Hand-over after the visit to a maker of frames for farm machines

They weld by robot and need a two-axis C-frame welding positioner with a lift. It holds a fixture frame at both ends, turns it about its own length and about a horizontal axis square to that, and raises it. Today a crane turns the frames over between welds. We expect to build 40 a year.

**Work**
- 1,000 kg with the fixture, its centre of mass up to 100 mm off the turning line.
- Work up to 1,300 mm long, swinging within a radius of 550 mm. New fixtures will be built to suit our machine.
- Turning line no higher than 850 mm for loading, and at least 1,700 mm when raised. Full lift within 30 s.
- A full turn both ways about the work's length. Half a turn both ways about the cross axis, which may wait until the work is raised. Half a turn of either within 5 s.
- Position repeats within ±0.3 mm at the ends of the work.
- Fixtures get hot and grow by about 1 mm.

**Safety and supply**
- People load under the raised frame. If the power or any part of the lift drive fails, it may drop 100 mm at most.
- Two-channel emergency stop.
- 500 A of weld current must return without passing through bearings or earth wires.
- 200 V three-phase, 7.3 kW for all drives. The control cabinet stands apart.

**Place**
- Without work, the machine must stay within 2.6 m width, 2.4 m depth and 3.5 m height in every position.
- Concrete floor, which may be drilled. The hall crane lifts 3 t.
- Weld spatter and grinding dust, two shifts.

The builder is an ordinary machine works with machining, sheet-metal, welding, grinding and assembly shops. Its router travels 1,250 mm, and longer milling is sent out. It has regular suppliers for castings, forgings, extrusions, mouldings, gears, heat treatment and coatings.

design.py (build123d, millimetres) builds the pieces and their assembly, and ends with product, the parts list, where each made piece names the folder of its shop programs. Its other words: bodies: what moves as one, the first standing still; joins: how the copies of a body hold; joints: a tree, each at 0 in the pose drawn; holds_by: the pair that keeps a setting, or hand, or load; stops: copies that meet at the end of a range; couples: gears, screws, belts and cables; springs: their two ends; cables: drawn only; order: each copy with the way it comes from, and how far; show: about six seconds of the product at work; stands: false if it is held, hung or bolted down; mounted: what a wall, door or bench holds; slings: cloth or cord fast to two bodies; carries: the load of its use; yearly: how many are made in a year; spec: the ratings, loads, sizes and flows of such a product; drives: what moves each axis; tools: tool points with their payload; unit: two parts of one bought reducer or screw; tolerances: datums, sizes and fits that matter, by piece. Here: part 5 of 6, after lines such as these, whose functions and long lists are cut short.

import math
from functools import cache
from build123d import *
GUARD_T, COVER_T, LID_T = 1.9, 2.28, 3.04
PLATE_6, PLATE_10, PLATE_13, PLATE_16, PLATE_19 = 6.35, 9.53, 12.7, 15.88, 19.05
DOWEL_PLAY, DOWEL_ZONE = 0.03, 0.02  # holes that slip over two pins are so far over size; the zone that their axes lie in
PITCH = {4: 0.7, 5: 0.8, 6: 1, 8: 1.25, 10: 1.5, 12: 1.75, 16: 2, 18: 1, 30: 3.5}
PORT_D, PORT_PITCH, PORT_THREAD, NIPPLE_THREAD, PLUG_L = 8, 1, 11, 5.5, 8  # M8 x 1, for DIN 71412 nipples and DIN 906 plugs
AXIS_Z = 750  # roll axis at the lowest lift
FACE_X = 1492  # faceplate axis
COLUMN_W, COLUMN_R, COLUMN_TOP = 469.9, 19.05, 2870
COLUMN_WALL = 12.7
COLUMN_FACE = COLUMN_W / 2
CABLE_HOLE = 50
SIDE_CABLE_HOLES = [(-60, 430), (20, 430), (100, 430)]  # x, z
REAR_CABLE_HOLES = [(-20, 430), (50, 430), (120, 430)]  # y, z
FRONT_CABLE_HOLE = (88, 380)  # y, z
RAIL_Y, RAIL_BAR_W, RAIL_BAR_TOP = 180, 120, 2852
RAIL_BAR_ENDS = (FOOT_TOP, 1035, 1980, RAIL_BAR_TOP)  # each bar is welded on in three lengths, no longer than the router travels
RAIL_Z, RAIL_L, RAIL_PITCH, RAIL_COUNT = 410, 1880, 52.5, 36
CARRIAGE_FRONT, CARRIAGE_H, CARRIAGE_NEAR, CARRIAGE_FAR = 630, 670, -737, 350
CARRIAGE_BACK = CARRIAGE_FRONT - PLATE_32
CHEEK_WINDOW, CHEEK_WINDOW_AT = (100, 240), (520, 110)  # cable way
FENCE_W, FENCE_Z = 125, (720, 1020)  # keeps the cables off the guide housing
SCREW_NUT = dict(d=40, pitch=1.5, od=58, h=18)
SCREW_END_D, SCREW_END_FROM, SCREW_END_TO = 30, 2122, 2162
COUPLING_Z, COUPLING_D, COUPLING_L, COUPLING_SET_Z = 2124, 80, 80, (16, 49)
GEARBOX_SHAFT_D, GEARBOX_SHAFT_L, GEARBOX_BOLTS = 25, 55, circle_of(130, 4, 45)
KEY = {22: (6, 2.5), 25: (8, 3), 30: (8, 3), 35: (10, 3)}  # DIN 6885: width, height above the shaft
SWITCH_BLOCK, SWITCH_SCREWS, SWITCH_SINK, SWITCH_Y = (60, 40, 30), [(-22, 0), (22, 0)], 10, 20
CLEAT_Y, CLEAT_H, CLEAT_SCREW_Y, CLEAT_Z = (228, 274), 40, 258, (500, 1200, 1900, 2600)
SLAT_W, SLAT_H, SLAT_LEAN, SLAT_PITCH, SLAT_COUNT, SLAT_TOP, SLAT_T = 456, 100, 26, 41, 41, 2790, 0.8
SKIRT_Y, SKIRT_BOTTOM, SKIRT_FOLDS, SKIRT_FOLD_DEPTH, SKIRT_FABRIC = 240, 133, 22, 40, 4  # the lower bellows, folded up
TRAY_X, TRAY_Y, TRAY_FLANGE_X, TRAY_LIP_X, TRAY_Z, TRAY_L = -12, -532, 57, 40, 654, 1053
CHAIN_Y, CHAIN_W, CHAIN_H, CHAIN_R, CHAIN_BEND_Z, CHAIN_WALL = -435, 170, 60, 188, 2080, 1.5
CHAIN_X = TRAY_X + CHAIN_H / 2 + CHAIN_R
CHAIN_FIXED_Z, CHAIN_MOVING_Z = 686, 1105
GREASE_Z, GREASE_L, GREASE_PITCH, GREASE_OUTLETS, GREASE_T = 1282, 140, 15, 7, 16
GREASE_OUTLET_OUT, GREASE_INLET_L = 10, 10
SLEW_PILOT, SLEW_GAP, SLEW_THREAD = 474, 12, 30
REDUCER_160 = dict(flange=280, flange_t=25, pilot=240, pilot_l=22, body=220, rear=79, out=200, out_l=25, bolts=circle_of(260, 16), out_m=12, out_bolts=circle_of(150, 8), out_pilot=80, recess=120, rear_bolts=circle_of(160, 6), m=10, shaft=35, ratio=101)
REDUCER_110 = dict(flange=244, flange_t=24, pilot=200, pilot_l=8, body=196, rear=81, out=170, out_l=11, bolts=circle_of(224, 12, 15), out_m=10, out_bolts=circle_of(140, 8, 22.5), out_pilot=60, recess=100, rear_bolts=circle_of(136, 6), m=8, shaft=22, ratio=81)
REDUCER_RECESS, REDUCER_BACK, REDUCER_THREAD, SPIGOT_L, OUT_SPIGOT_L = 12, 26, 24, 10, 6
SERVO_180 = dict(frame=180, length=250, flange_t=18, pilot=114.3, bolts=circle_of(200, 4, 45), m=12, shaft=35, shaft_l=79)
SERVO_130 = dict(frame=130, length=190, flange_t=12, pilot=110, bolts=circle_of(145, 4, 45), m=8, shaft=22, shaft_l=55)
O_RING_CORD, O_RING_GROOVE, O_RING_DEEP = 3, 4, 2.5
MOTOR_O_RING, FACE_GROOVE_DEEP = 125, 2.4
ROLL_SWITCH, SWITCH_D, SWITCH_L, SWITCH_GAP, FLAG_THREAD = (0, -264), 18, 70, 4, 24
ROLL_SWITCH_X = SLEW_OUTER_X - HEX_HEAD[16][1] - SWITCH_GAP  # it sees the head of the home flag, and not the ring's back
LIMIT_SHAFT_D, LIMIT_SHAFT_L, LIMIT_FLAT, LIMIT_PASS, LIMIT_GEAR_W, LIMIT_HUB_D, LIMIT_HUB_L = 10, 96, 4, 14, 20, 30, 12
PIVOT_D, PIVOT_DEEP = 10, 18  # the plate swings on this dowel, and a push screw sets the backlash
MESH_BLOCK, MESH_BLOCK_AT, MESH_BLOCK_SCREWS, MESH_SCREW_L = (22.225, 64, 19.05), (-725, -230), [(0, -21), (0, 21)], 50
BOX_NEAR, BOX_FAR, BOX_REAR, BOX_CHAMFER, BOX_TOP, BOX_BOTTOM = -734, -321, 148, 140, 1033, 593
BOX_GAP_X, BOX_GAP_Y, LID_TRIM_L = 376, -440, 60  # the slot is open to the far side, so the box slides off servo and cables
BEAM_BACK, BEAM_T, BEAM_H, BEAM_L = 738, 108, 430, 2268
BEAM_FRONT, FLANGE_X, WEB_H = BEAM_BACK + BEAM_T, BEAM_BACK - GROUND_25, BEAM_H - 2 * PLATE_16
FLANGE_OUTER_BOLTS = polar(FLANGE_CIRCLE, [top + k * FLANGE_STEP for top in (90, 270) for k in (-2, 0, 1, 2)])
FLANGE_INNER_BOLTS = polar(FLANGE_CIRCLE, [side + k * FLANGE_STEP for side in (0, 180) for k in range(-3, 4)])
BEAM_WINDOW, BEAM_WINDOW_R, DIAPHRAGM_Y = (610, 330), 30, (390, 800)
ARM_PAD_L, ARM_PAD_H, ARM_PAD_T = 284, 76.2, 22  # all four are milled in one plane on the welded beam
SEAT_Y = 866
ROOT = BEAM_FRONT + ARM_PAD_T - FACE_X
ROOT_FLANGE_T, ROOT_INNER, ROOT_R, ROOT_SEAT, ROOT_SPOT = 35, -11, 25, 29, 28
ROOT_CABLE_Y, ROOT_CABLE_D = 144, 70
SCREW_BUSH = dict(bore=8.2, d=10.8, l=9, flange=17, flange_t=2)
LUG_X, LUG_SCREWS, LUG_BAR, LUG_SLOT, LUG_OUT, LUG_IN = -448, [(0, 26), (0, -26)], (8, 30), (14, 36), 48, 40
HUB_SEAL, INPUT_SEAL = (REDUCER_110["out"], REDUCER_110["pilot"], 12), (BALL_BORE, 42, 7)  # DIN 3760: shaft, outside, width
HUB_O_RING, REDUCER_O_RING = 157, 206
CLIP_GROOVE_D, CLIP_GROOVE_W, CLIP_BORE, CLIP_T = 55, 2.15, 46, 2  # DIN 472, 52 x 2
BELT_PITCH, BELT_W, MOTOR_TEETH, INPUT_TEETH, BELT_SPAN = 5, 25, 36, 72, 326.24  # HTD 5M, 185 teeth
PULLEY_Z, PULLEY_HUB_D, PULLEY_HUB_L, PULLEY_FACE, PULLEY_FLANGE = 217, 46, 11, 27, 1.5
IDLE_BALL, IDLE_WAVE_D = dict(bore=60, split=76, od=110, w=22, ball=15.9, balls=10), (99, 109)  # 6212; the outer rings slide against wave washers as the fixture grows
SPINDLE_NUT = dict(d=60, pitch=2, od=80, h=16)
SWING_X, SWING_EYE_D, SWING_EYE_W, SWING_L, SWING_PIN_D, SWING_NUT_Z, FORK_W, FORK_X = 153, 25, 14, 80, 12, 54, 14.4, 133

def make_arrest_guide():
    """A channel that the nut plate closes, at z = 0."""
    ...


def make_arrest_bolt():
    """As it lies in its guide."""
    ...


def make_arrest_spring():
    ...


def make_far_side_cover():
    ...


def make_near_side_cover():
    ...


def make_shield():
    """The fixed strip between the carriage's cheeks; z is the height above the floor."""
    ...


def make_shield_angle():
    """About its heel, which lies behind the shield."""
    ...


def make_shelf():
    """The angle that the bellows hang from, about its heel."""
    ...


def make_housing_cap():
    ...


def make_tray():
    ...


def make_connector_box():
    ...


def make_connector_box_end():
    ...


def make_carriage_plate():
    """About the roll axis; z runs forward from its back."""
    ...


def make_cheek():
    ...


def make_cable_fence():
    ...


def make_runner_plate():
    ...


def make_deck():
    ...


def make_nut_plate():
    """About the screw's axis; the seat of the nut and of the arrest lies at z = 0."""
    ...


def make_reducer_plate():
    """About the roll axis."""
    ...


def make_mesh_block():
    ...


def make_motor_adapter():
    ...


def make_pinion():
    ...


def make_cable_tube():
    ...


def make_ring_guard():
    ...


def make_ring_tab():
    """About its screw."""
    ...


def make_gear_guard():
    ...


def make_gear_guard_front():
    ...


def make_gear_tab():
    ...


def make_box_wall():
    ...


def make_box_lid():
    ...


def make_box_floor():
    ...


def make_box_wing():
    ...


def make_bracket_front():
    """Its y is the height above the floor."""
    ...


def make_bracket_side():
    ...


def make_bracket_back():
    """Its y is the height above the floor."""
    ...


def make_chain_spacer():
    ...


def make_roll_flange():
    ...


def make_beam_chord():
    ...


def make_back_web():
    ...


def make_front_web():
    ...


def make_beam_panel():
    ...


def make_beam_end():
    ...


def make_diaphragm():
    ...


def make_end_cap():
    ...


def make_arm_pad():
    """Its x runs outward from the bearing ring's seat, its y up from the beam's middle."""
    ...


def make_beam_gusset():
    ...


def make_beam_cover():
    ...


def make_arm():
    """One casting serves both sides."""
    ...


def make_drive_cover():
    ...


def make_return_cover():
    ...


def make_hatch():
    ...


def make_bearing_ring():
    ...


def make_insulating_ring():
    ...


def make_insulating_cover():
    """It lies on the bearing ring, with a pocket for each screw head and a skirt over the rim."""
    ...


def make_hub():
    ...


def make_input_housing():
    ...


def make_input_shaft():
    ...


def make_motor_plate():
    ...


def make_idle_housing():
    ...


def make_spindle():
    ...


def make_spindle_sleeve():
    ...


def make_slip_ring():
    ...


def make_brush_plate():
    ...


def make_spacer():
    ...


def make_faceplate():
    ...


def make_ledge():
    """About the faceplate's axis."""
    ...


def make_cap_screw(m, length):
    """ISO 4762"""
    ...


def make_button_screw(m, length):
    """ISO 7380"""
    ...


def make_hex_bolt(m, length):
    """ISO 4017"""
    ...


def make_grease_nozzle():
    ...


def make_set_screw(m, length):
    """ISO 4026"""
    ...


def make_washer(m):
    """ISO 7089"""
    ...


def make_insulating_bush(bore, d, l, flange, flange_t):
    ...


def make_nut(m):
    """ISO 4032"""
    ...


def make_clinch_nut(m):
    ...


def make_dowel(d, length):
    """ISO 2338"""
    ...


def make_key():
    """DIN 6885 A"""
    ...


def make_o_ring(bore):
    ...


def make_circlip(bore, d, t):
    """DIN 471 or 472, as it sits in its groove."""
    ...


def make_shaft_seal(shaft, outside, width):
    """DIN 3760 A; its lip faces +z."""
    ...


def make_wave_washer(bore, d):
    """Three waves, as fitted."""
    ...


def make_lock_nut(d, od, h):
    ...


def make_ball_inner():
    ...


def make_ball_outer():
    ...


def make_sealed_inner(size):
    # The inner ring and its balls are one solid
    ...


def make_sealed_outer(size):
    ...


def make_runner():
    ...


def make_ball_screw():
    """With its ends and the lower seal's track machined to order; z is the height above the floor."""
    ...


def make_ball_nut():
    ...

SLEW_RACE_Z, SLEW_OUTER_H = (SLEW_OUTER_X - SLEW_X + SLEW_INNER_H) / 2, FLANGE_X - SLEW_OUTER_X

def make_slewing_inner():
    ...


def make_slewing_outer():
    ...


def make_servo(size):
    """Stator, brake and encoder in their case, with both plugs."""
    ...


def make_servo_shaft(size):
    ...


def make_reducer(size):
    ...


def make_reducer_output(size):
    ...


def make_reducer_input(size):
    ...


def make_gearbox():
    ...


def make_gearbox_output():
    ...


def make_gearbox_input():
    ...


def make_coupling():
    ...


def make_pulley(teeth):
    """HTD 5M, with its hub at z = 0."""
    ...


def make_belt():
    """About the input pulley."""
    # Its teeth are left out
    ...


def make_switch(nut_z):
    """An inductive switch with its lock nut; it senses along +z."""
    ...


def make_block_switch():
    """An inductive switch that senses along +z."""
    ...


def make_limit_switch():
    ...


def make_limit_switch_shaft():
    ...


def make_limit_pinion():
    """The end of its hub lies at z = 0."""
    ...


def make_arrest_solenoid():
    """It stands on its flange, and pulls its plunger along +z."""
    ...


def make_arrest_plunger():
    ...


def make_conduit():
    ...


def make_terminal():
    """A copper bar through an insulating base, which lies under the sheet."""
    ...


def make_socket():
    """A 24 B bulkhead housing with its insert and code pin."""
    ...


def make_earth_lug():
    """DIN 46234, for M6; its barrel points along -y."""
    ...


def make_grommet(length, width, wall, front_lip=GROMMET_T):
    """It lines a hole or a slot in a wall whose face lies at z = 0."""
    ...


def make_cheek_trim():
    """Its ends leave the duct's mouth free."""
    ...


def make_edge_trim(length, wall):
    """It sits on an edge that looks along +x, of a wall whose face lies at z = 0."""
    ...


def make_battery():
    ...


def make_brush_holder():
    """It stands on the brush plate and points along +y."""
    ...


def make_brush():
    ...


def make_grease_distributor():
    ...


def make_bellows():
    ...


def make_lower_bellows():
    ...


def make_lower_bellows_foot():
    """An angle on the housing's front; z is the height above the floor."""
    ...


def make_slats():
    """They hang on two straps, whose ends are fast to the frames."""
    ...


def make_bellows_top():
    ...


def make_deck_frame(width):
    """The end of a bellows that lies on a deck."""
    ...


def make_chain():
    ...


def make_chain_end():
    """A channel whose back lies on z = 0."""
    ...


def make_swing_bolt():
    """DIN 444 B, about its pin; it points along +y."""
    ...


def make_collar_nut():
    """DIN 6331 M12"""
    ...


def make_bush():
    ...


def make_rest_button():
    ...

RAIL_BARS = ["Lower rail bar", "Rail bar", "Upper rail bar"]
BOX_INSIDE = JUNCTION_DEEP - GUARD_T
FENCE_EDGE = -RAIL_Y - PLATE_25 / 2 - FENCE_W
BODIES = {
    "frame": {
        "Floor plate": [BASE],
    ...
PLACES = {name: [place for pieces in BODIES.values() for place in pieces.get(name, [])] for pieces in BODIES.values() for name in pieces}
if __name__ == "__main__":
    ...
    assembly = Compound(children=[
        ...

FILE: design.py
        *[place * make_ball_screw() for place in PLACES["Ball screw"]],  # Ball screw
        *[place * make_lock_nut(SCREW_NUT["d"], SCREW_NUT["od"], SCREW_NUT["h"]) for place in PLACES["Screw lock nut"]],  # Screw lock nut
        *[place * make_coupling() for place in PLACES["Coupling"]],  # Coupling
        *[place * make_set_screw(8, 16) for place in PLACES["Coupling screw"]],  # Coupling screw
        *[place * make_gearbox() for place in PLACES["Gearbox"]],  # Gearbox
        *[place * make_gearbox_output() for place in PLACES["Gearbox output"]],  # Gearbox output
        *[place * make_gearbox_input() for place in PLACES["Gearbox input"]],  # Gearbox input
        *[place * make_cap_screw(8, 30) for place in PLACES["Gearbox screw"]],  # Gearbox screw
        *[place * make_servo(SERVO_130) for place in PLACES["Lift servo"]],  # Lift servo
        *[place * make_servo_shaft(SERVO_130) for place in PLACES["Lift servo shaft"]],  # Lift servo shaft
        *[place * make_cap_screw(8, 30) for place in PLACES["Lift servo screw"]],  # Lift servo screw
        *[place * make_block_switch() for place in PLACES["Lift switch"]],  # Lift switch
        *[place * make_cap_screw(5, 30) for place in PLACES["Lift switch screw"]],  # Lift switch screw
        *[place * make_near_side_cover() for place in PLACES["Near side cover"]],  # Near side cover
        *[place * make_far_side_cover() for place in PLACES["Far side cover"]],  # Far side cover
        *[place * make_button_screw(6, 12) for place in PLACES["Side cover screw"]],  # Side cover screw
        *[place * make_clinch_nut(5) for place in PLACES["Side cover nut"]],  # Side cover nut
        *[place * make_shield() for place in PLACES["Shield"]],  # Shield
        *[place * make_clinch_nut(5) for place in PLACES["Shield lip nut"]],  # Shield lip nut
        *[place * make_clinch_nut(5) for place in PLACES["Shield nut"]],  # Shield nut
        *[place * make_shield_angle() for place in PLACES["Shield angle"]],  # Shield angle
        *[place * make_clinch_nut(5) for place in PLACES["Shield angle nut"]],  # Shield angle nut
        *[place * make_button_screw(6, 16) for place in PLACES["Shield angle screw"]],  # Shield angle screw
        *[place * make_button_screw(5, 12) for place in PLACES["Shield screw"]],  # Shield screw
        *[place * make_shelf() for place in PLACES["Shelf"]],  # Shelf
        *[place * make_clinch_nut(5) for place in PLACES["Shelf nut"]],  # Shelf nut
        *[place * make_button_screw(5, 10) for place in PLACES["Shelf screw"]],  # Shelf screw
        *[place * make_housing_cap() for place in PLACES["Housing cap"]],  # Housing cap
        *[place * make_button_screw(5, 10) for place in PLACES["Housing cap screw"]],  # Housing cap screw
        *[place * make_button_screw(8, 12) for place in PLACES["Strip screw"]],  # Strip screw
        *[place * make_bellows_top() for place in PLACES["Bellows top frame"]],  # Bellows top frame
        *[place * make_button_screw(5, 10) for place in PLACES["Bellows top screw"]],  # Bellows top screw
        *[place * make_tray() for place in PLACES["Tray"]],  # Tray
        *[place * make_button_screw(6, 12) for place in PLACES["Tray screw"]],  # Tray screw
        *[place * make_chain_end() for place in PLACES["Chain end"]],  # Chain end
        *[place * make_button_screw(5, 10) for place in PLACES["Chain anchor screw"]],  # Chain anchor screw
        *[place * make_connector_box() for place in PLACES["Connector box"]],  # Connector box
        *[place * make_connector_box_end() for place in PLACES["Connector box end"]],  # Connector box end
        *[place * make_button_screw(6, 12) for place in PLACES["Connector box screw"]],  # Connector box screw
        *[place * make_socket() for place in PLACES["Power socket"]],  # Power socket
        *[place * make_socket() for place in PLACES["Signal socket"]],  # Signal socket
        *[place * make_cap_screw(4, 12) for place in PLACES["Socket screw"]],  # Socket screw
        *[place * make_nut(4) for place in PLACES["Socket nut"]],  # Socket nut
        *[place * make_terminal() for place in PLACES["Weld terminal"]],  # Weld terminal
        *[place * make_button_screw(6, 10) for place in PLACES["Terminal screw"]],  # Terminal screw
        *[place * make_battery() for place in PLACES["Encoder battery"]],  # Encoder battery
        *[place * make_cap_screw(4, 8) for place in PLACES["Battery screw"]],  # Battery screw
        *[place * make_earth_lug() for place in PLACES["Earth lug"]],  # Earth lug
        *[place * make_cap_screw(6, 12) for place in PLACES["Earth screw"]],  # Earth screw
        *[place * make_grommet(CABLE_HOLE, CABLE_HOLE, COLUMN_WALL) for place in PLACES["Column grommet"]],  # Column grommet
        *[place * make_cheek_trim() for place in PLACES["Cheek trim"]],  # Cheek trim
        *[place * make_cable_fence() for place in PLACES["Cable fence"]],  # Cable fence
        *[place * make_edge_trim(FENCE_Z[1] - FENCE_Z[0], PLATE_10) for place in PLACES["Fence trim"]],  # Fence trim
        *[place * make_edge_trim(LID_TRIM_L, GUARD_T) for place in PLACES["Lid trim"]],  # Lid trim
        *[place * make_conduit() for place in PLACES["Conduit"]],  # Conduit
        *[place * make_grommet(ROOT_CABLE_D, ROOT_CABLE_D, PLATE_10, ARM_PAD_T) for place in PLACES["Root sleeve"]],  # Root sleeve
        *[place * make_carriage_plate() for place in PLACES["Carriage plate"]],  # Carriage plate
        *[place * make_cheek() for place in PLACES["Cheek"]],  # Cheek
        *[place * make_runner_plate() for place in PLACES["Runner plate"]],  # Runner plate
        *[place * make_deck() for place in PLACES["Deck"]],  # Deck
        *[place * make_nut_plate() for place in PLACES["Nut plate"]],  # Nut plate
        *[place * make_runner() for place in PLACES["Runner"]],  # Runner
        *[place * make_cap_screw(12, 35) for place in PLACES["Runner screw"]],  # Runner screw
        *[place * make_ball_nut() for place in PLACES["Ball nut"]],  # Ball nut
        *[place * make_cap_screw(10, 35) for place in PLACES["Ball nut screw"]],  # Ball nut screw
        *[place * make_arrest_solenoid() for place in PLACES["Arrest solenoid"]],  # Arrest solenoid
        *[place * make_arrest_plunger() for place in PLACES["Arrest plunger"]],  # Arrest plunger
        *[place * make_cap_screw(5, 12) for place in PLACES["Solenoid screw"]],  # Solenoid screw
        *[place * make_arrest_guide() for place in PLACES["Arrest guide"]],  # Arrest guide
        *[place * make_arrest_spring() for place in PLACES["Arrest spring"]],  # Arrest spring
        *[place * make_arrest_bolt() for place in PLACES["Arrest bolt"]],  # Arrest bolt
        *[place * make_cap_screw(8, 65) for place in PLACES["Arrest screw"]],  # Arrest screw
        *[place * make_slewing_inner() for place in PLACES["Slewing inner ring"]],  # Slewing inner ring
        *[place * make_cap_screw(12, 80) for place in PLACES["Slewing bolt"]],  # Slewing bolt
        *[place * make_cable_tube() for place in PLACES["Cable tube"]],  # Cable tube
        *[place * make_washer(6) for place in PLACES["Cable tube washer"]],  # Cable tube washer
        *[place * make_cap_screw(6, 20) for place in PLACES["Cable tube screw"]],  # Cable tube screw
        *[place * make_switch(CARRIAGE_FRONT - ROLL_SWITCH_X) for place in PLACES["Roll switch"]],  # Roll switch
        *[place * make_hex_bolt(16, 20) for place in PLACES["Home flag"]],  # Home flag
        *[place * make_limit_switch() for place in PLACES["Roll limit switch"]],  # Roll limit switch
        *[place * make_limit_switch_shaft() for place in PLACES["Limit switch shaft"]],  # Limit switch shaft
        *[place * make_cap_screw(6, 16) for place in PLACES["Limit switch screw"]],  # Limit switch screw
        *[place * make_limit_pinion() for place in PLACES["Limit pinion"]],  # Limit pinion
        *[place * make_set_screw(5, 10) for place in PLACES["Limit pinion screw"]],  # Limit pinion screw
        *[place * make_grease_nozzle() for place in PLACES["Grease nozzle"]],  # Grease nozzle
        *[place * make_dowel(PIVOT_D, 35) for place in PLACES["Pivot dowel"]],  # Pivot dowel
        *[place * make_mesh_block() for place in PLACES["Mesh block"]],  # Mesh block
        *[place * make_cap_screw(8, 35) for place in PLACES["Mesh block screw"]],  # Mesh block screw
        *[place * make_hex_bolt(10, MESH_SCREW_L) for place in PLACES["Mesh screw"]],  # Mesh screw
        *[place * make_nut(10) for place in PLACES["Mesh nut"]],  # Mesh nut
        *[place * make_reducer_plate() for place in PLACES["Reducer plate"]],  # Reducer plate
        *[place * make_washer(12) for place in PLACES["Reducer plate washer"]],  # Reducer plate washer
        *[place * make_hex_bolt(12, 45) for place in PLACES["Reducer plate bolt"]],  # Reducer plate bolt
        *[place * make_reducer(REDUCER_160) for place in PLACES["Roll reducer"]],  # Roll reducer
        *[place * make_reducer_output(REDUCER_160) for place in PLACES["Roll reducer output"]],  # Roll reducer output
        *[place * make_reducer_input(REDUCER_160) for place in PLACES["Roll reducer input"]],  # Roll reducer input
        *[place * make_cap_screw(10, 40) for place in PLACES["Roll reducer screw"]],  # Roll reducer screw
        *[place * make_motor_adapter() for place in PLACES["Motor adapter"]],  # Motor adapter
        *[place * make_o_ring(REDUCER_160["recess"] - 2 * O_RING_DEEP) for place in PLACES["Adapter O-ring"]],  # Adapter O-ring
        *[place * make_o_ring(MOTOR_O_RING) for place in PLACES["Motor O-ring"]],  # Motor O-ring
        *[place * make_cap_screw(10, 35) for place in PLACES["Adapter screw"]],  # Adapter screw
        *[place * make_servo(SERVO_180) for place in PLACES["Roll servo"]],  # Roll servo
        *[place * make_servo_shaft(SERVO_180) for place in PLACES["Roll servo shaft"]],  # Roll servo shaft
        *[place * make_cap_screw(12, 40) for place in PLACES["Roll servo screw"]],  # Roll servo screw
        *[place * make_pinion() for place in PLACES["Pinion"]],  # Pinion
        *[place * make_cap_screw(12, 50) for place in PLACES["Pinion screw"]],  # Pinion screw
        *[place * make_ring_guard() for place in PLACES["Ring guard"]],  # Ring guard
        *[place * make_ring_tab() for place in PLACES["Ring tab"]],  # Ring tab
        *[place * make_button_screw(6, 12) for place in PLACES["Ring guard screw"]],  # Ring guard screw
        *[place * make_gear_guard() for place in PLACES["Gear guard"]],  # Gear guard
        *[place * make_gear_guard_front() for place in PLACES["Gear guard front"]],  # Gear guard front
        *[place * make_gear_tab() for place in PLACES["Gear tab"]],  # Gear tab
        *[place * make_button_screw(6, 12) for place in PLACES["Gear guard screw"]],  # Gear guard screw
        *[place * make_box_wall() for place in PLACES["Box wall"]],  # Box wall
        *[place * make_box_lid() for place in PLACES["Box lid"]],  # Box lid
        *[place * make_box_floor() for place in PLACES["Box floor"]],  # Box floor
        *[place * make_box_wing() for place in PLACES["Box wing"]],  # Box wing
        *[place * make_button_screw(6, 12) for place in PLACES["Box screw"]],  # Box screw
        *[place * make_bracket_front() for place in PLACES["Bracket front"]],  # Bracket front
        *[place * make_bracket_side() for place in PLACES["Bracket side"]],  # Bracket side
        *[place * make_bracket_back() for place in PLACES["Bracket back"]],  # Bracket back
        *[place * make_cap_screw(8, 20) for place in PLACES["Bracket screw"]],  # Bracket screw
        *[place * make_chain_spacer() for place in PLACES["Chain spacer"]],  # Chain spacer
        *[place * make_cap_screw(5, 55) for place in PLACES["Chain screw"]],  # Chain screw
        *[place * make_grease_distributor() for place in PLACES["Grease distributor"]],  # Grease distributor
        *[place * make_cap_screw(6, 25) for place in PLACES["Distributor screw"]],  # Distributor screw
        *[place * make_chain() for place in PLACES["Cable chain"]],  # Cable chain
        *[place * make_bellows() for place in PLACES["Bellows"]],  # Bellows
        *[place * make_slats() for place in PLACES["Slats"]],  # Slats
        *[place * make_deck_frame(SLAT_W) for place in PLACES["Bellows foot frame"]],  # Bellows foot frame
        *[place * make_button_screw(6, 12) for place in PLACES["Bellows foot screw"]],  # Bellows foot screw
        *[place * make_lower_bellows() for place in PLACES["Lower bellows"]],  # Lower bellows
        *[place * make_lower_bellows_foot() for place in PLACES["Lower bellows foot frame"]],  # Lower bellows foot frame
        *[place * make_deck_frame(2 * SKIRT_Y) for place in PLACES["Lower bellows top frame"]],  # Lower bellows top frame
        *[place * make_button_screw(6, 12) for place in PLACES["Lower bellows screw"]],  # Lower bellows screw
        *[place * make_slewing_outer() for place in PLACES["Slewing gear ring"]],  # Slewing gear ring
        *[place * make_roll_flange() for place in PLACES["Roll flange"]],  # Roll flange
        *[place * make_cap_screw(12, 50) for place in PLACES["Flange bolt"]],  # Flange bolt
        *[place * make_cap_screw(12, 60) for place in PLACES["Beam bolt"]],  # Beam bolt
        *[place * make_dowel(10, 40) for place in PLACES["Flange dowel"]],  # Flange dowel
        *[place * make_cap_screw(8, 30) for place in PLACES["Gusset screw"]],  # Gusset screw
        *[place * make_beam_chord() for place in PLACES["Beam chord"]],  # Beam chord
        *[place * make_back_web() for place in PLACES["Back web"]],  # Back web
        *[place * make_front_web() for place in PLACES["Front web"]],  # Front web
        *[place * make_beam_panel() for place in PLACES["Beam panel"]],  # Beam panel
        *[place * make_diaphragm() for place in PLACES["Diaphragm"]],  # Diaphragm
        *[place * make_beam_end() for place in PLACES["Beam end"]],  # Beam end
        *[place * make_end_cap() for place in PLACES["End cap"]],  # End cap
        *[place * make_arm_pad() for place in PLACES["Arm pad"]],  # Arm pad
        *[place * make_beam_gusset() for place in PLACES["Beam gusset"]],  # Beam gusset
        *[place * make_beam_cover() for place in PLACES["Beam cover"]],  # Beam cover
        *[place * make_button_screw(6, 12) for place in PLACES["Beam cover screw"]],  # Beam cover screw
        *[place * make_arm() for place in PLACES["Arm"]],  # Arm
        *[place * make_dowel(12, 40) for place in PLACES["Arm dowel"]],  # Arm dowel
        *[place * make_cap_screw(16, 50) for place in PLACES["Arm bolt"]],  # Arm bolt
        *[place * make_drive_cover() for place in PLACES["Drive cover"]],  # Drive cover
        *[place * make_return_cover() for place in PLACES["Return cover"]],  # Return cover
        *[place * make_button_screw(6, 12) for place in PLACES["Arm cover screw"]],  # Arm cover screw
        *[place * make_hatch() for place in PLACES["Hatch"]],  # Hatch
        *[place * make_button_screw(6, 12) for place in PLACES["Hatch screw"]],  # Hatch screw
        *[place * make_bearing_ring() for place in PLACES["Bearing ring"]],  # Bearing ring
        *[place * make_insulating_ring() for place in PLACES["Insulating ring"]],  # Insulating ring
        *[place * make_insulating_bush(**SCREW_BUSH) for place in PLACES["Insulating bush"]],  # Insulating bush
        *[place * make_washer(8) for place in PLACES["Bearing ring washer"]],  # Bearing ring washer
        *[place * make_cap_screw(8, 30) for place in PLACES["Bearing ring screw"]],  # Bearing ring screw
        *[place * make_insulating_cover() for place in PLACES["Insulating cover"]],  # Insulating cover
        *[place * make_button_screw(6, 12) for place in PLACES["Insulating cover screw"]],  # Insulating cover screw
        *[place * make_shaft_seal(*HUB_SEAL) for place in PLACES["Shaft seal"]],  # Shaft seal
        *[place * make_cap_screw(8, 40) for place in PLACES["Cartridge screw"]],  # Cartridge screw
        *[place * make_reducer(REDUCER_110) for place in PLACES["Faceplate reducer"]],  # Faceplate reducer
        *[place * make_reducer_output(REDUCER_110) for place in PLACES["Faceplate reducer output"]],  # Faceplate reducer output
        *[place * make_reducer_input(REDUCER_110) for place in PLACES["Faceplate reducer input"]],  # Faceplate reducer input
        *[place * make_input_housing() for place in PLACES["Input housing"]],  # Input housing
        *[place * make_o_ring(REDUCER_110["recess"] - 2 * O_RING_DEEP) for place in PLACES["Input O-ring"]],  # Input O-ring
        *[place * make_o_ring(REDUCER_O_RING) for place in PLACES["Reducer O-ring"]],  # Reducer O-ring
        *[place * make_o_ring(HUB_O_RING) for place in PLACES["Hub O-ring"]],  # Hub O-ring
        *[place * make_shaft_seal(*INPUT_SEAL) for place in PLACES["Input seal"]],  # Input seal
        *[place * make_cap_screw(8, 30) for place in PLACES["Input housing screw"]],  # Input housing screw
        *[place * make_ball_outer() for place in PLACES["Input outer ring"]],  # Input outer ring
        *[place * make_ball_inner() for place in PLACES["Input inner ring"]],  # Input inner ring
        *[place * make_circlip(CLIP_BORE, CLIP_GROOVE_D, CLIP_T) for place in PLACES["Bore circlip"]],  # Bore circlip
        *[place * make_input_shaft() for place in PLACES["Input shaft"]],  # Input shaft
        *[place * make_key() for place in PLACES["Key"]],  # Key
        *[place * make_pulley(INPUT_TEETH) for place in PLACES["Input pulley"]],  # Input pulley
        *[place * make_pulley(MOTOR_TEETH) for place in PLACES["Motor pulley"]],  # Motor pulley
        *[place * make_set_screw(6, 12) for place in PLACES["Pulley screw"]],  # Pulley screw
        *[place * make_belt() for place in PLACES["Timing belt"]],  # Timing belt
        *[place * make_motor_plate() for place in PLACES["Motor plate"]],  # Motor plate
        *[place * make_washer(8) for place in PLACES["Motor plate washer"]],  # Motor plate washer
        *[place * make_cap_screw(8, 25) for place in PLACES["Motor plate screw"]],  # Motor plate screw
        *[place * make_servo(SERVO_130) for place in PLACES["Faceplate servo"]],  # Faceplate servo
        *[place * make_servo_shaft(SERVO_130) for place in PLACES["Faceplate servo shaft"]],  # Faceplate servo shaft
        *[place * make_cap_screw(8, 20) for place in PLACES["Faceplate servo screw"]],  # Faceplate servo screw
        *[place * make_idle_housing() for place in PLACES["Idle housing"]],  # Idle housing
        *[place * make_sealed_outer(IDLE_BALL) for place in PLACES["Spindle outer ring"]],  # Spindle outer ring
        *[place * make_sealed_inner(IDLE_BALL) for place in PLACES["Spindle inner ring"]],  # Spindle inner ring
        *[place * make_wave_washer(*IDLE_WAVE_D) for place in PLACES["Spindle wave washer"]],  # Spindle wave washer
        *[place * make_spindle_sleeve() for place in PLACES["Spindle sleeve"]],  # Spindle sleeve
        *[place * make_brush_plate() for place in PLACES["Brush plate"]],  # Brush plate
        *[place * make_washer(6) for place in PLACES["Brush plate washer"]],  # Brush plate washer
        *[place * make_cap_screw(6, 25) for place in PLACES["Brush plate screw"]],  # Brush plate screw
        *[place * make_brush_holder() for place in PLACES["Brush holder"]],  # Brush holder
        *[place * make_brush() for place in PLACES["Brush"]],  # Brush
        *[place * make_cap_screw(6, 20) for place in PLACES["Brush holder screw"]],  # Brush holder screw
        *[place * make_hub() for place in PLACES["Hub"]],  # Hub
        *[place * make_cap_screw(10, 35) for place in PLACES["Hub screw"]],  # Hub screw
        *[place * make_dowel(10, 30) for place in PLACES["Hub dowel"]],  # Hub dowel
        *[place * make_faceplate() for place in PLACES["Faceplate"]],  # Faceplate
        *[place * make_cap_screw(10, 35) for place in PLACES["Faceplate screw"]],  # Faceplate screw
        *[place * make_spindle() for place in PLACES["Spindle"]],  # Spindle
        *[place * make_lock_nut(SPINDLE_NUT["d"], SPINDLE_NUT["od"], SPINDLE_NUT["h"]) for place in PLACES["Spindle lock nut"]],  # Spindle lock nut
        *[place * make_slip_ring() for place in PLACES["Slip ring"]],  # Slip ring
        *[place * make_spacer() for place in PLACES["Spacer"]],  # Spacer
        *[place * make_dowel(10, 80) for place in PLACES["Spacer dowel"]],  # Spacer dowel
        *[place * make_cap_screw(10, 80) for place in PLACES["Idle faceplate screw"]],  # Idle faceplate screw
        *[place * make_ledge() for place in PLACES["Ledge"]],  # Ledge
        *[place * make_cap_screw(8, 60) for place in PLACES["Ledge screw"]],  # Ledge screw
        *[place * make_dowel(10, 40) for place in PLACES["Ledge dowel"]],  # Ledge dowel
        *[place * make_bush() for place in PLACES["Locating bush"]],  # Locating bush
        *[place * make_set_screw(6, 10) for place in PLACES["Bush screw"]],  # Bush screw
        *[place * make_rest_button() for place in PLACES["Rest button"]],  # Rest button
        *[place * make_dowel(12, 50) for place in PLACES["Swing pin"]],  # Swing pin
        *[place * make_swing_bolt() for place in PLACES["Swing bolt"]],  # Swing bolt
        *[place * make_collar_nut() for place in PLACES["Collar nut"]],  # Collar nut
    ])


# The product

MILD, C45, SHEET, BEARING_STEEL = "mild steel S235", "steel C45", "steel DC01", "bearing steel 100Cr6"
WHITE, ORANGE, MOTOR_BLACK = "#e4e5e8 paint", "#d4401e paint", "black paint"
ZINC, BLACKED, GROUND = "zinc steel", "blackened steel", "ground steel"
BALL_SCREW = "ball screw 50 x 10 with DIN 69051 flanged nut, 68 kN, ends machined to order"
GEARBOX = "planetary gearbox size 115, 5:1, 200 N m"
LIFT_MOTOR = "AC servo motor 130, 200 V 2 kW, 9.5 N m at 2000 rpm, 24 V brake of 20 N m, absolute encoder"
ROLL_MOTOR = "AC servo motor 180, 200 V 3.5 kW, 16.7 N m at 2000 rpm, 24 V brake of 30 N m, absolute encoder"
FACE_MOTOR = "AC servo motor 130, 200 V 1.8 kW, 8.6 N m at 2000 rpm, 24 V brake of 20 N m, absolute encoder"
ROLL_REDUCER = "cycloidal reducer size 160, 101:1, 1568 N m, with main bearings"
FACE_REDUCER = "cycloidal reducer size 110, 81:1, 1078 N m, with main bearings"
SLEWING_RING = "four-point slewing ring 376 x 600, sealed, preloaded, ground outer gear 98 teeth module 6"
SOLENOID = "pull solenoid 50 x 60, 24 V, 72 W to pull and 10 W to hold, 80 N over a stroke of 12, with position contact"
DAMPER = "friction-spring buffer 90 x 350, stud M16, stroke 40, preloaded to 25 kN, 80 kN at the end, 2.1 kJ"
LIMIT_SWITCH = "geared rotary limit switch 10:1, two cams with positive-opening contacts, 24 V"
THRUST_BEARING = "taper roller bearing 31308, 40 x 90 x 25.25"
IDLE_BEARING = "sealed ball bearing 6212-2RS, 60 x 110 x 22"
BRUSH_UNIT = "weld-current brush 40 x 32, 400 A, in sprung holder"
BELLOWS = "slatted bellows way cover 430 x 1700 with end frames"
LOWER_BELLOWS = "spatter-proof bellows way cover 480 wide, 250 to 1520 long, with end frames"
CHAIN = "closed cable chain 170 x 60, R 188, with end brackets and strain-relief combs"
UP, DOWN, FORWARD, BACK, FAR, NEAR = [0, 0, 1], [0, 0, -1], [1, 0, 0], [-1, 0, 0], [0, 1, 0], [0, -1, 0]


def made(folder, material, finish, **more):
    return {"folder": folder, "material": material, "finish": finish, **more}


def bought(name, material, finish, grams, **more):
    return {"bought": name, "material": material, "finish": finish, "grams": grams, **more}


def plated(screw):
    return {"bought": screw, "finish": ZINC}


def thread(male, d, start, end, pitch=None):
    return {"male": male, "d": d, "pitch": pitch or PITCH[d], "from": list(start), "to": list(end)}


def stud(d, z0, z1, pitch=None):
    return [thread(True, d, (0, 0, z0), (0, 0, z1), pitch)]


def tapping(d, points, z0, z1, pitch=None):
    return [thread(False, d, (x, y, z0), (x, y, z1), pitch) for x, y in points]


def dowel_holes(points, z):
    """Reamed holes that are held to their places."""
    return [{"at": [x, y, z], "size": "H7", "position": DOWEL_ZONE} for x, y in points]


def rear_threads(size):
    return tapping(size["m"], size["rear_bolts"], -size["rear"], REDUCER_BACK - 6 - size["rear"])


def output_threads(size):
    return tapping(size["out_m"], size["out_bolts"], size["out_l"], size["out_l"] - REDUCER_THREAD)


COUPLING_THREADS = [thread(False, 8, (COUPLING_D / 2, 0, z), (d / 2 + KEY[d][1], 0, z)) for d, z in zip((SCREW_END_D, GEARBOX_SHAFT_D), COUPLING_SET_Z)]
PULLEY_THREADS = [thread(False, 6, (0, PULLEY_HUB_D / 2, PULLEY_HUB_L / 2), (0, 11, PULLEY_HUB_L / 2))]
LIMIT_PINION_THREADS = [thread(False, 5, (-LIMIT_HUB_D / 2, 0, -LIMIT_HUB_L / 2), (-LIMIT_SHAFT_D / 2, 0, -LIMIT_HUB_L / 2))]
INLET_THREAD = [thread(False, PORT_D, (-GREASE_L / 2 - GREASE_INLET_L, 0, GREASE_T / 2), (PLUG_L - GREASE_L / 2 - GREASE_INLET_L, 0, GREASE_T / 2), PORT_PITCH)]
SWING_THREAD = [thread(True, 12, (0, SWING_L, 0), (0, SWING_L / 2, 0))]
GEAR_RING_THREADS = tapping(12, FLANGE_OUTER_BOLTS + FLANGE_INNER_BOLTS, SLEW_OUTER_H, SLEW_OUTER_H - SLEW_THREAD) + tapping(16, [ROLL_SWITCH], 0, FLAG_THREAD)


def copies(*names):
    """The names of all copies of these pieces; a name with a number is one copy."""
    return [copy for name in names for copy in ([f"{name}-{k + 1}" for k in range(len(PLACES[name]))] if name in PLACES else [name])]


def share(name, k, of=2):
    """One of the equal shares of a piece's copies."""
    all_copies = copies(name)
    return all_copies[k * len(all_copies) // of:(k + 1) * len(all_copies) // of]


def members():
    left = {name: copies(name) for name in PLACES}
    return {body: [left[name].pop(0) for name, places in pieces.items() for _ in places] for body, pieces in BODIES.items()}


def joined(how, name, *hosts):
    """Each host takes an equal share of the piece's copies."""
    return [[copy, host, how] for hosts_of in hosts for k, host in enumerate(copies(hosts_of)) for copy in share(name, k, len(copies(hosts_of)))]


def put(names, way=None, travel=None, **more):
    step = {"put": copies(*([names] if isinstance(names, str) else names)), **more}
    return {**step, "from": way, "travel": travel} if way else step


def group(name, *steps):
    return {"group": name, "steps": list(steps)}


def hinge(name, on_body, at, axis, **more):
    return {"name": name, "type": "hinge", "on": on_body, "moves": name, "at": list(at), "axis": list(axis), **more}


def heading(place):
    """The way that a copy's own z points."""
    return [round(v, 6) for v in Plane(place).z_dir]


def each_own_way(name, travel):
    ways = {}
    for copy, place in zip(copies(name), PLACES[name]):
        ways.setdefault(tuple(heading(place)), []).append(copy)
    return [put(names, list(way), travel) for way, names in ways.items()]


def round_the_corner(name, first, then):
    """Screws that come to their holes from the side."""
    ways = {}
    for copy, place in zip(copies(name), PLACES[name]):
        ways.setdefault(tuple(then(place.position)), []).append(copy)
    return [put(names, path=[first, list(way)]) for way, names in ways.items()]


def ledge_steps(k, inward):
    return [
        group(f"ledge {k + 1}", put(share("Ledge", k)), put(share("Locating bush", k) + share("Rest button", k), UP, 30), put(share("Bush screw", k), inward, 20),
              put(share("Swing bolt", k), UP, 40), put(share("Swing pin", k), inward, 60), put(share("Collar nut", k), UP, 40)),
        put(share("Ledge dowel", k), inward, 30), put(f"@ledge {k + 1}", inward, 50), put(share("Ledge screw", k), inward, 70),
    ]

def cartridge_steps(k, spindle, inward):
    return [put(share("Insulating ring", k), inward, 30), put(spindle, inward, 300), *[put(share(name, k), inward, 40) for name in ("Insulating bush", "Bearing ring washer", "Bearing ring screw", "Insulating cover", "Insulating cover screw")]]


def hatch_steps(k):
    steps = []
    for side in (k, k + 2):
        way = heading(PLACES["Hatch screw"][4 * side])
        steps += [put(share("Hatch", side, 4), way, 20), put(share("Hatch screw", side, 4), way, 20)]
    return steps


ORDER = [
    put("Floor plate"),
    group("column", put("Foot"), put("Column", UP, 50), put("Top plate", UP, 50), put(share("Foot gusset", 0), FAR, 50), put(share("Foot gusset", 1), NEAR, 50),
          *[put(bar, FORWARD, 50) for bar in RAIL_BARS], put(["Drive pad", "Float pad"], FORWARD, 50), put("Cleat", FORWARD, 30)),
    put("@column", UP, 100),
    *each_own_way("Column grommet", 30), put("Eyebolt", UP, 60), put("Adjuster", UP, 50), put("Adjuster screw", UP, 60), *each_own_way("Push screw", 100),
    put("Jack screw", UP, 60), put("Foot washer", UP, 20), put("Foot bolt", UP, 70),
    put("Rail", FORWARD, 60), put("Rail screw", FORWARD, 60), put(["Runner-1", "Runner-3"], UP, RAIL_L + 20), put(["Runner-2", "Runner-4"], UP, RAIL_L),
    put(["Lift switch", "Cable clamp"], FORWARD, 80), put(["Lift switch screw", "Cable clamp screw"], FORWARD, 45), put("Thrust dowel", FORWARD, 30),
    put(["Damper", "Damper ram"], path=[[0, 0, 30], [200, 0, 0]]), put("Wire encoder", FORWARD, 150), put("Wire encoder screw", UP, 130),
    group("ladder", put("Ladder"), put("Ladder guide", FAR, 30), put("Ladder shoulder screw", NEAR, 50)), put("@ladder", FORWARD, 150), put("Ladder guide screw", FORWARD, 60),
    group("carriage frame", put("Carriage plate"), put("Cheek", BACK, 50), put("Nut plate", BACK, 200), put("Runner plate", BACK, 50), put("Deck-1", DOWN, 30), put("Deck-2", UP, 80), put("Cable fence", NEAR, 80),
          put("Cheek trim-1", NEAR, 160), put("Cheek trim-2", FAR, 80), put("Fence trim", NEAR, 20),
          group("arrest", put("Arrest guide"), put("Arrest bolt", UP, 50), put("Arrest spring", FORWARD, 40), put(["Arrest solenoid", "Arrest plunger"], FORWARD, 30), put("Solenoid screw", FORWARD, 80)),
          put("@arrest", DOWN, 200), put(["Arrest screw", "Wire end"], DOWN, 200),
          put(["Ball screw", "Ball nut"], DOWN, 1750), put("Ball nut screw", DOWN, 45),
          group("float bearing", put("Float block"), put("Wave washer", UP, 40), put(["Float inner ring", "Float outer ring"], UP, 40), put("Bore circlip-1", UP, 20)),
          put("@float bearing", DOWN, 60), put("Float circlip", DOWN, 20),
          group("lower cap", put("Thrust cap-1"), put("Thrust seal-1", DOWN, 20)), group("upper cap", put("Thrust cap-2"), put("Thrust seal-2", UP, 20)),
          group("thrust block", put("Thrust block"), put("Thrust cup-1", DOWN, 40), put("Thrust cup-2", UP, 40)),
          put("@lower cap", UP, 220), put("Thrust cone-1", UP, 200), put("@thrust block", UP, 200), put("Thrust cone-2", UP, 120), put("Seal sleeve", UP, 100),
          put("@upper cap", UP, 100), *each_own_way("Thrust cap screw", 35), put("Screw lock nut", UP, 80), put("Grease nipple-1", FAR, 50)),
    put("@carriage frame", FORWARD, 200), *round_the_corner("Runner screw", [45, 0, 0], lambda at: [0, 0, math.copysign(200, at.Z - AXIS_Z)]),
    put("Thrust block screw", FORWARD, 60), put("Float block screw", path=[[110, 0, 0], [0, 0, -200]]),
    put("Coupling", UP, 60), put("Gearbox bracket", UP, 60), put("Gearbox bracket screw", FORWARD, 60),
    put(["Gearbox", "Gearbox output", "Gearbox input"], UP, 80), *round_the_corner("Gearbox screw", [0, 0, 35], lambda at: [0, math.copysign(90, at.Y), 0]), put("Coupling screw", FORWARD, 25),
    put(["Lift servo", "Lift servo shaft"], UP, 80), put("Lift servo screw", UP, 40),
    group("lower stop", put("Stop-1"), put("Buffer-1", UP, 30)), group("upper stop", put("Stop-2"), put("Buffer-2", DOWN, 30)),
    group("far lower stop", put("Stop-3"), put("Buffer-3", UP, 30)), group("far upper stop", put("Stop-4"), put("Buffer-4", DOWN, 30)),
    put("@lower stop", FORWARD, 400), put("@upper stop", FORWARD, 200), put("@far lower stop", FORWARD, 400), put("@far upper stop", FORWARD, 200), put("Stop screw", FORWARD, 45),
    put("Roll switch", FORWARD, 80), put("Cable tube", FORWARD, 60), put("Cable tube washer", FORWARD, 20), put("Cable tube screw", FORWARD, 30),
    group("roll drive", put("Reducer plate"), put(["Roll reducer", "Roll reducer output", "Roll reducer input"], BACK, 50), put("Roll reducer screw", BACK, 50),
          group("adapter", put("Motor adapter"), put("Adapter O-ring", FORWARD, 20)), put("@adapter", BACK, 30), put("Adapter screw", BACK, 50), put("Grease nipple-2", UP, 30), put("Grease plug-1", DOWN, 30),
          put("Pinion", FORWARD, 30), put("Pinion screw", FORWARD, 70)),
    put("Pivot dowel", FORWARD, 30), put("@roll drive", FORWARD, 250),
    put(["Roll limit switch", "Limit switch shaft"], BACK, 110), put("Limit switch screw", BACK, 130), put("Limit pinion", FORWARD, 50), put("Limit pinion screw", heading(PLACES["Limit pinion screw"][0]), 20), put("Grease nozzle", path=[[-60, 0, 0], [0, -150, 0], [0, 0, 200]]),
    group("slewing ring", put(["Slewing inner ring", "Slewing gear ring"]), put("Home flag", BACK, 50)), put("@slewing ring", FORWARD, 150), put("Slewing bolt", FORWARD, 110),
    put("Mesh block", FORWARD, 30), put("Mesh block screw", FORWARD, 45), group("push screw", put("Mesh screw"), put("Mesh nut", FAR, 50)), put("@push screw", NEAR, 50),
    put("Reducer plate washer", FORWARD, 20), put("Reducer plate bolt", FORWARD, 55),  # tightened on bare faces once the backlash is set
    put("Motor O-ring", BACK, 20), put(["Roll servo", "Roll servo shaft"], BACK, 100), put("Roll servo screw", BACK, 50),
    group("ring guard", put("Ring guard"), put("Ring tab", BACK, 20)), put("@ring guard", FORWARD, 130), put("Ring guard screw", FORWARD, 20),
    group("gear guard", put("Gear guard"), put("Gear guard front", FORWARD, 20), put("Gear tab", BACK, 20)), put("@gear guard", FORWARD, 100), put("Gear guard screw", FORWARD, 20),
    group("shield angle", put("Shield angle"), put("Shield angle nut", BACK, 10)), put("@shield angle", FORWARD, 100), put("Shield angle screw", path=[[0, 0, 100], [200, 0, 0]]),
    group("shield", put("Shield"), put("Shield lip nut", DOWN, 10), put("Shield nut", BACK, 10)), put("@shield", UP, COLUMN_TOP),
    group("far side", put("Far side cover"), put("Side cover nut-2", DOWN, 10)), group("near side", put("Near side cover"), put("Side cover nut-1", DOWN, 10)),
    put("@far side", FAR, 150), put("@near side", path=[[0, -45, 0], [0, 0, COLUMN_TOP]]), put("Side cover screw", BACK, 20),
    put(["Lower bellows", "Lower bellows foot frame", "Lower bellows top frame"], FORWARD, 350), put("Shield screw", FORWARD, 120), put("Lower bellows screw", DOWN, 20),
    group("shelf", put("Shelf"), put("Shelf nut", DOWN, 10)), put("@shelf", FORWARD, 30), put("Shelf screw", FORWARD, 20),
    put("Housing cap", UP, 80), put("Housing cap screw", UP, 20), put("Strip screw", FORWARD, 25),
    put("Tray-1", NEAR, 400), put("Tray-2", NEAR, 100), put("Tray screw", NEAR, 20),
    group("chain bracket", put("Bracket front"), put("Bracket side", BACK, 30), put("Bracket back", BACK, 30), put("Grease distributor", FORWARD, 30), put("Distributor screw", FORWARD, 35), put("Grease nipple-3", NEAR, 30)),
    put("@chain bracket", UP, 100), put("Bracket screw", FORWARD, 30),
    put(["Cable chain", "Chain end"], UP, 2200), put("Chain anchor screw", BACK, 20), put("Chain spacer", UP, 250), put("Chain screw", path=[[85, 0, 0], [0, 0, 250]]),
    group("motor box", put("Box floor"), put("Box wall", UP, 30), put("Box lid", UP, 30), put("Box wing", UP, 30), put("Lid trim", path=[[15, 0, 0], [0, 0, 50]])), put("@motor box", NEAR, 450), put("Box screw", BACK, 20),
    put(["Bellows", "Slats", "Bellows top frame", "Bellows foot frame"], path=[[0, 0, 50], [250, 0, 0]]), put(["Bellows top screw", "Bellows foot screw"], UP, 15),
    group("connector box", put("Connector box"), put("Connector box end", FORWARD, 100), put(["Power socket", "Signal socket"], BACK, 30), put("Socket screw", BACK, 20), put("Socket nut", FORWARD, 15),
          put(["Weld terminal-1", "Encoder battery"], FORWARD, 100), put(share("Terminal screw", 0) + copies("Battery screw"), BACK, 20)),
    put("Earth lug", BACK, 20), put("Earth screw", BACK, 20), put("@connector box", BACK, 50), put("Connector box screw", BACK, 20),
    group("beam", put("Back web"), put("Diaphragm", FORWARD, 30), put("Beam chord-1", DOWN, 30), put("Beam chord-2", UP, 30), put("Front web", FORWARD, 30), put("Beam end-1", NEAR, 30), put("Beam end-2", FAR, 30),
          *each_own_way("End cap", 30), put(["Arm pad", "Beam gusset", "Beam panel"], FORWARD, 120), put("Roll flange", BACK, 30), put("Gusset screw", BACK, 45)),
    put("Flange dowel", FORWARD, 30), put("@beam", FORWARD, 100), put(["Flange bolt", "Beam bolt"], FORWARD, 65), put("Arm dowel", FORWARD, 30),
    put("Root sleeve", FORWARD, 30), put("Conduit-1", path=[[0, -600, 0], [100, 0, 0]]), put("Conduit-2", path=[[0, 600, 0], [100, 0, 0]]),
    group("driven arm", put("Arm-1"),
          group("driven spindle", put("Bearing ring-1"), put("Shaft seal-1", NEAR, 20), put("Reducer O-ring", FAR, 20), put(["Faceplate reducer", "Faceplate reducer output", "Faceplate reducer input"], FAR, 40), put(share("Cartridge screw", 0), FAR, 50),
                group("hub", put("Hub"), put("Hub O-ring", FAR, 20)), put("@hub", NEAR, 40), put("Hub screw", NEAR, 50), put("Hub dowel", NEAR, 30),
                group("input", put("Input housing"), put("Input O-ring", NEAR, 20), put("Grease nipple-4", UP, 20), put("Grease plug-2", DOWN, 20),
                      group("shaft", put("Input shaft"), put(["Input inner ring-1", "Input outer ring-1"], NEAR, 100), put(["Input inner ring-2", "Input outer ring-2"], FAR, 100)),
                      put("@shaft", NEAR, 200), put("Bore circlip-2", NEAR, 90), put("Input seal", FAR, 60), put("Key", FORWARD, 15), put("Input pulley", FAR, 50), put("Pulley screw-1", DOWN, 20)),
                put("@input", FAR, 80), put("Input housing screw", FAR, 40)),
          *cartridge_steps(0, "@driven spindle", NEAR),
          group("faceplate motor", put("Motor plate"), put(["Faceplate servo", "Faceplate servo shaft"], NEAR, 70), put("Faceplate servo screw", NEAR, 30), put("Motor pulley", FAR, 60), put("Pulley screw-2", BACK, 20)),
          put("@faceplate motor", FAR, 280), put("Motor plate washer", FAR, 70),
          put("Timing belt", in_place="wound"),  # it is endless, and slips on while the motor is slid inward
          put("Motor plate screw", FAR, 80),
          put("Faceplate-1", NEAR, 40), put("Faceplate screw", NEAR, 50), *ledge_steps(0, NEAR)),
    group("idle arm", put("Arm-2"),
          group("idle spindle", put("Bearing ring-2"), put("Shaft seal-2", FAR, 20), put("Idle housing", NEAR, 40), put(share("Cartridge screw", 1), NEAR, 50),
                group("spindle", put("Spindle"), put(["Spindle outer ring-1", "Spindle inner ring-1"], NEAR, 220), put("Spindle sleeve", NEAR, 200)),
                put("Spindle wave washer-1", FAR, 60), put("@spindle", FAR, 250), put("Spindle wave washer-2", NEAR, 120), put(["Spindle outer ring-2", "Spindle inner ring-2"], NEAR, 120), put("Spindle lock nut", NEAR, 100),
                put("Brush plate", NEAR, 100), put("Brush plate washer", NEAR, 20), put("Brush plate screw", NEAR, 35), put("Slip ring", NEAR, 60),
                put(["Brush holder-1", "Brush-1"], UP, 70), put(["Brush holder-2", "Brush-2"], DOWN, 70), put("Brush holder screw", NEAR, 30), put("Spacer dowel", FAR, 30)),
          *cartridge_steps(1, "@idle spindle", FAR), put("Spacer", FAR, 60), put("Faceplate-2", FAR, 40), put("Idle faceplate screw", FAR, 80), *ledge_steps(1, FAR)),
    put("@driven arm", FORWARD, 60), put("@idle arm", FORWARD, 60), *round_the_corner("Arm bolt", [65, 0, 0], lambda at: [0, 0, math.copysign(100, at.Z - AXIS_Z)]),
    put("Beam cover", FORWARD, 20), put("Beam cover screw", FORWARD, 20),
    group("return cover", put("Return cover"), put("Weld terminal-2", FAR, 60), put(share("Terminal screw", 1), NEAR, 20)),
    put("Drive cover", FAR, 20), put("@return cover", NEAR, 60), *each_own_way("Arm cover screw", 20), *hatch_steps(0), *hatch_steps(1),
]

# Plate is joined by MAG fillet welds, sheet by TIG; the weldments are painted as wholes, and their seats stay bare.
# Socket screws that carry load are of class 12.9; all screws go in with thread locker.
JOINS = [
    ["Column-1", "Foot-1", "weld"], ["Top plate-1", "Column-1", "weld"], *joined("weld", "Foot gusset", "Column", "Foot"),
    *[[cleat, f"{RAIL_BARS[sum(z > end for end in RAIL_BAR_ENDS[1:])]}-{k + 1}", "weld"] for k in (0, 1) for cleat, z in zip(share("Cleat", k), CLEAT_Z)],
    *[[copy, "Column-1", "weld"] for copy in copies(*RAIL_BARS, "Drive pad", "Float pad")], ["Ladder-1", "Damper ram-1", "rests"],
    *joined("weld", "Cheek", "Carriage plate", "Nut plate", "Runner plate"), *joined("weld", "Deck", "Carriage plate", "Cheek-1", "Cheek-2"), ["Cable fence-1", "Cheek-1", "weld"],
    *joined("weld", "Ring tab", "Ring guard"), *joined("weld", "Gear tab", "Gear guard"), ["Gear guard front-1", "Gear guard-1", "weld"],
    ["Box wall-1", "Box floor-1", "weld"], ["Box lid-1", "Box wall-1", "weld"], ["Box wing-1", "Box lid-1", "weld"],
    *joined("weld", "Bracket side", "Bracket front", "Bracket back"), *joined("weld", "Connector box end", "Connector box"),
    *joined("weld", "Beam chord", "Back web", "Front web"), *joined("weld", "Diaphragm", "Back web"), *joined("weld", "Beam end", "Back web", "Front web"), *joined("weld", "Beam panel", "Beam chord-1", "Beam chord-2"),
    *[[cap, chord, "weld"] for k, chord in enumerate(copies("Beam chord")[::-1]) for cap in share("End cap", k)],
    *[[gusset_copy, chord, "weld"] for k, chord in enumerate(copies("Beam chord")[::-1]) for gusset_copy in share("Beam gusset", k)], *joined("weld", "Arm pad", "Front web"),
    ["Side cover nut-1", "Near side cover-1", "press"], ["Side cover nut-2", "Far side cover-1", "press"],
    *joined("press", "Shield lip nut", "Shield"), *joined("press", "Shield nut", "Shield"), *joined("press", "Shield angle nut", "Shield angle"), *joined("press", "Shelf nut", "Shelf"),
    *joined("press", "Thrust dowel", "Drive pad"), *joined("press", "Pivot dowel", "Carriage plate"), *joined("press", "Flange dowel", "Slewing gear ring"), *joined("press", "Arm dowel", "Arm pad"),
    *joined("press", "Hub dowel", "Hub"), *joined("press", "Spacer dowel", "Spindle"), *joined("press", "Ledge dowel", "Faceplate"),
    *joined("press", "Swing pin", "Ledge"), *joined("press", "Locating bush", "Ledge"), *joined("press", "Rest button", "Ledge"),
    *joined("press", "Shaft seal", "Bearing ring"), *joined("press", "Thrust seal", "Thrust cap"), *joined("press", "Input seal", "Input housing"), ["Slip ring-1", "Spindle-1", "press"],
    *joined("press", "Thrust cup", "Thrust block"), *joined("press", "Input inner ring", "Input shaft"), ["Float inner ring-1", "Ball screw-1", "press"],
    *joined("press", "Thrust cone", "Ball screw"), *joined("press", "Seal sleeve", "Ball screw"), *joined("press", "Spindle inner ring", "Spindle"),
    *[[part, frame, "glue"] for part in copies("Bellows", "Slats") for frame in copies("Bellows top frame", "Bellows foot frame")],  # the straps come riveted to the frames
    *joined("glue", "Lower bellows", "Lower bellows foot frame", "Lower bellows top frame"), ["Fence trim-1", "Cable fence-1", "glue"], ["Lid trim-1", "Box lid-1", "glue"],
    *[[conduit, diaphragm, "glue"] for k, conduit in enumerate(copies("Conduit")[::-1]) for diaphragm in share("Diaphragm", k)],
    *joined("snap", "Chain end", "Cable chain"),
]

# Electrics. The cabinet holds the three drivers, the 24 V supply and the safety controller with the stop circuit; its cables plug into the connector box.
#   Rail 200 V three-phase, from the drivers, by the power socket (poles of 70 A for the roll, of 40 A for the others):
#     lift servo 11 A rated, 33 A peak, cable 4 x 2.5; roll servo 17 A, 45 A for 3 s, cable 4 x 4; faceplate servo 10 A, 30 A, cable 4 x 2.5
#   Rail 24 V 10 A, from the cabinet's supply: three brakes, 1 A each, from the drivers' brake outputs, on a pair in each power cable;
#     arrest solenoid, 3 A to pull and 0.4 A to hold, from a safety output, and its contact to an input, on the arrest cable;
#     the carriage's wire encoder, 0.1 A, and the two contacts of the roll's limit switch, to safety inputs, each on its own cable;
#     two overtravel switches of the lift and the roll home switch, 20 mA each, to inputs, each on its own cable
#   Rail 5 V 0.3 A, from each driver: its absolute encoder, on its encoder cable; the 3.6 V battery keeps their count when the power is off
#   Weld return, 600 A: fixture, idle faceplate, slip ring, two brushes with leads of 95 mm2, arm terminal, two cables of 120 mm2, terminal on the connector box.
#     Both bearing rings are insulated from the arms, so the fixture has no other way to the frame or to earth.
#   The solenoid holds the arrest bolt back only while the lift is driven. The safety controller cuts it off, and stops all drives,
#     if the wire encoder and the lift servo's encoder differ by 2 mm, or if the carriage sinks faster than 75 mm/s.
#   The cabinet's stop button, the lift's switches and the roll's limit switch (at 183 degrees either way) open both safe-torque-off channels
#     of all drivers, which drops the brakes and the arrest bolt.
#   The cabinet has a breaker for each driver and a 4 A fuse on each 24 V output.
#   Earth: the power socket's earth pole goes to a bare screw on the column; each power cable earths its motor, and with it the link that carries it.
#   The cables are tied at both ends of the chain. Those to the arms are made for torsion, and take the roll's twist over 1.7 m, in smooth tubes.
# Grease: a gun on the distributor's nipple feeds seven lines of 4 mm, to the four runners, the ball nut, the slewing ring's race and its teeth.
#   The thrust block has its own nipple, behind the far side cover; each cycloidal reducer has a nipple and a drain plug.
POWER, SIGNAL, RETURN, EARTH, GREASE = "orange rubber", "green rubber", "black rubber", "yellow plastic", "black plastic"


def cable(d, finish, *runs):
    """Each run is a body and its points, each with its heading."""
    return {"d": d, "finish": finish, "through": [[body, list(at), list(Vector(*way).normalized())] for body, *points in runs for at, way in points]}


def from_box(hole, dy, dz):
    """From a socket's back through the column's rear wall."""
    y, z = REAR_CABLE_HOLES[hole]
    start = -COLUMN_FACE - BOX_INSIDE + (LUG_IN if hole == 0 else 12)
    return [((start, y + dy, z + dz), FORWARD), ((COLUMN_WALL - COLUMN_FACE, y + dy, z + dz), FORWARD)]


def up_the_chain(socket_at, hole, dx, dz, lane):
    """Across the column, out of its side, over the chain's bend and down through the slot of the motor box."""
    x, z = SIDE_CABLE_HOLES[hole]
    y, back, ahead = CHAIN_Y + lane, CHAIN_X - CHAIN_R, CHAIN_X + CHAIN_R
    fixed = ["frame", *from_box(*socket_at), ((x + dx, COLUMN_WALL - COLUMN_FACE, z + dz), NEAR), ((x + dx, -COLUMN_FACE - 10, z + dz), NEAR), ((back, y, TRAY_Z - 10), UP),
             ((back, y, CHAIN_BEND_Z), UP), ((CHAIN_X, y, CHAIN_BEND_Z + CHAIN_R), FORWARD), ((ahead, y, CHAIN_BEND_Z), DOWN)]
    lean = 4 if y > BOX_GAP_Y + 15 else 27
    return fixed, ["carriage", ((ahead + lean / 3, y, CHAIN_MOVING_Z + 15), DOWN), ((ahead + lean, y, BOX_TOP - 5), DOWN)]


def round_the_fence(x, z):
    return (x - 22, FENCE_EDGE - 20, z + 60), [1, 1.4, -1]


def through_cheek(dx, dz):
    x, z = CHEEK_WINDOW_AT[0] + dx, AXIS_Z + CHEEK_WINDOW_AT[1] + dz
    return [round_the_fence(x, z), ((x, -RAIL_Y, z), FAR)]


def into_arm(side, window, dy, dz):
    """Through the tube, where the cable twists, along the beam and through the arm's root."""
    way, z, middle, root = [0, side, 0], AXIS_Z + dz, BEAM_BACK + BEAM_T / 2, side * (SEAT_Y + ROOT_CABLE_Y)
    return (["carriage", *through_cheek(*window), ((CARRIAGE_BACK, dy, z), FORWARD)],
            ["beam", ((BEAM_BACK - 5, dy, z), FORWARD), ((middle + 14, dy + side * 75, z), way), ((middle, side * DIAPHRAGM_Y[0], z), way), ((middle, root - side * 75, z), way),
             ((BEAM_FRONT + 21, root, z), FORWARD), ((FACE_X + ROOT + ROOT_FLANGE_T + 10, root, z), FORWARD)])


def into_housing(socket_at, dy, dz):
    """Straight across the column."""
    y, z = FRONT_CABLE_HOLE
    return ["frame", *from_box(*socket_at), ((COLUMN_FACE - COLUMN_WALL - 5, y + dy, z + dz), FORWARD), ((COLUMN_FACE, y + dy, z + dz), FORWARD)]


def up_the_housing(socket_at, dy, to):
    """Under the clamps on the column's face."""
    y, z = FRONT_CABLE_HOLE[0] + dy, FRONT_CABLE_HOLE[1]
    return [*into_housing(socket_at, dy, 0), ((COLUMN_FACE + 50, y, z + 50), UP), ((LANE_X, y, z + 170), UP), ((LANE_X, y, to), UP)]


def to_lift_switch(socket_at, dy, z):
    return [*up_the_housing(socket_at, dy, z - 25), ((LANE_X, SWITCH_Y + SWITCH_BLOCK[0] / 2, z), NEAR)]
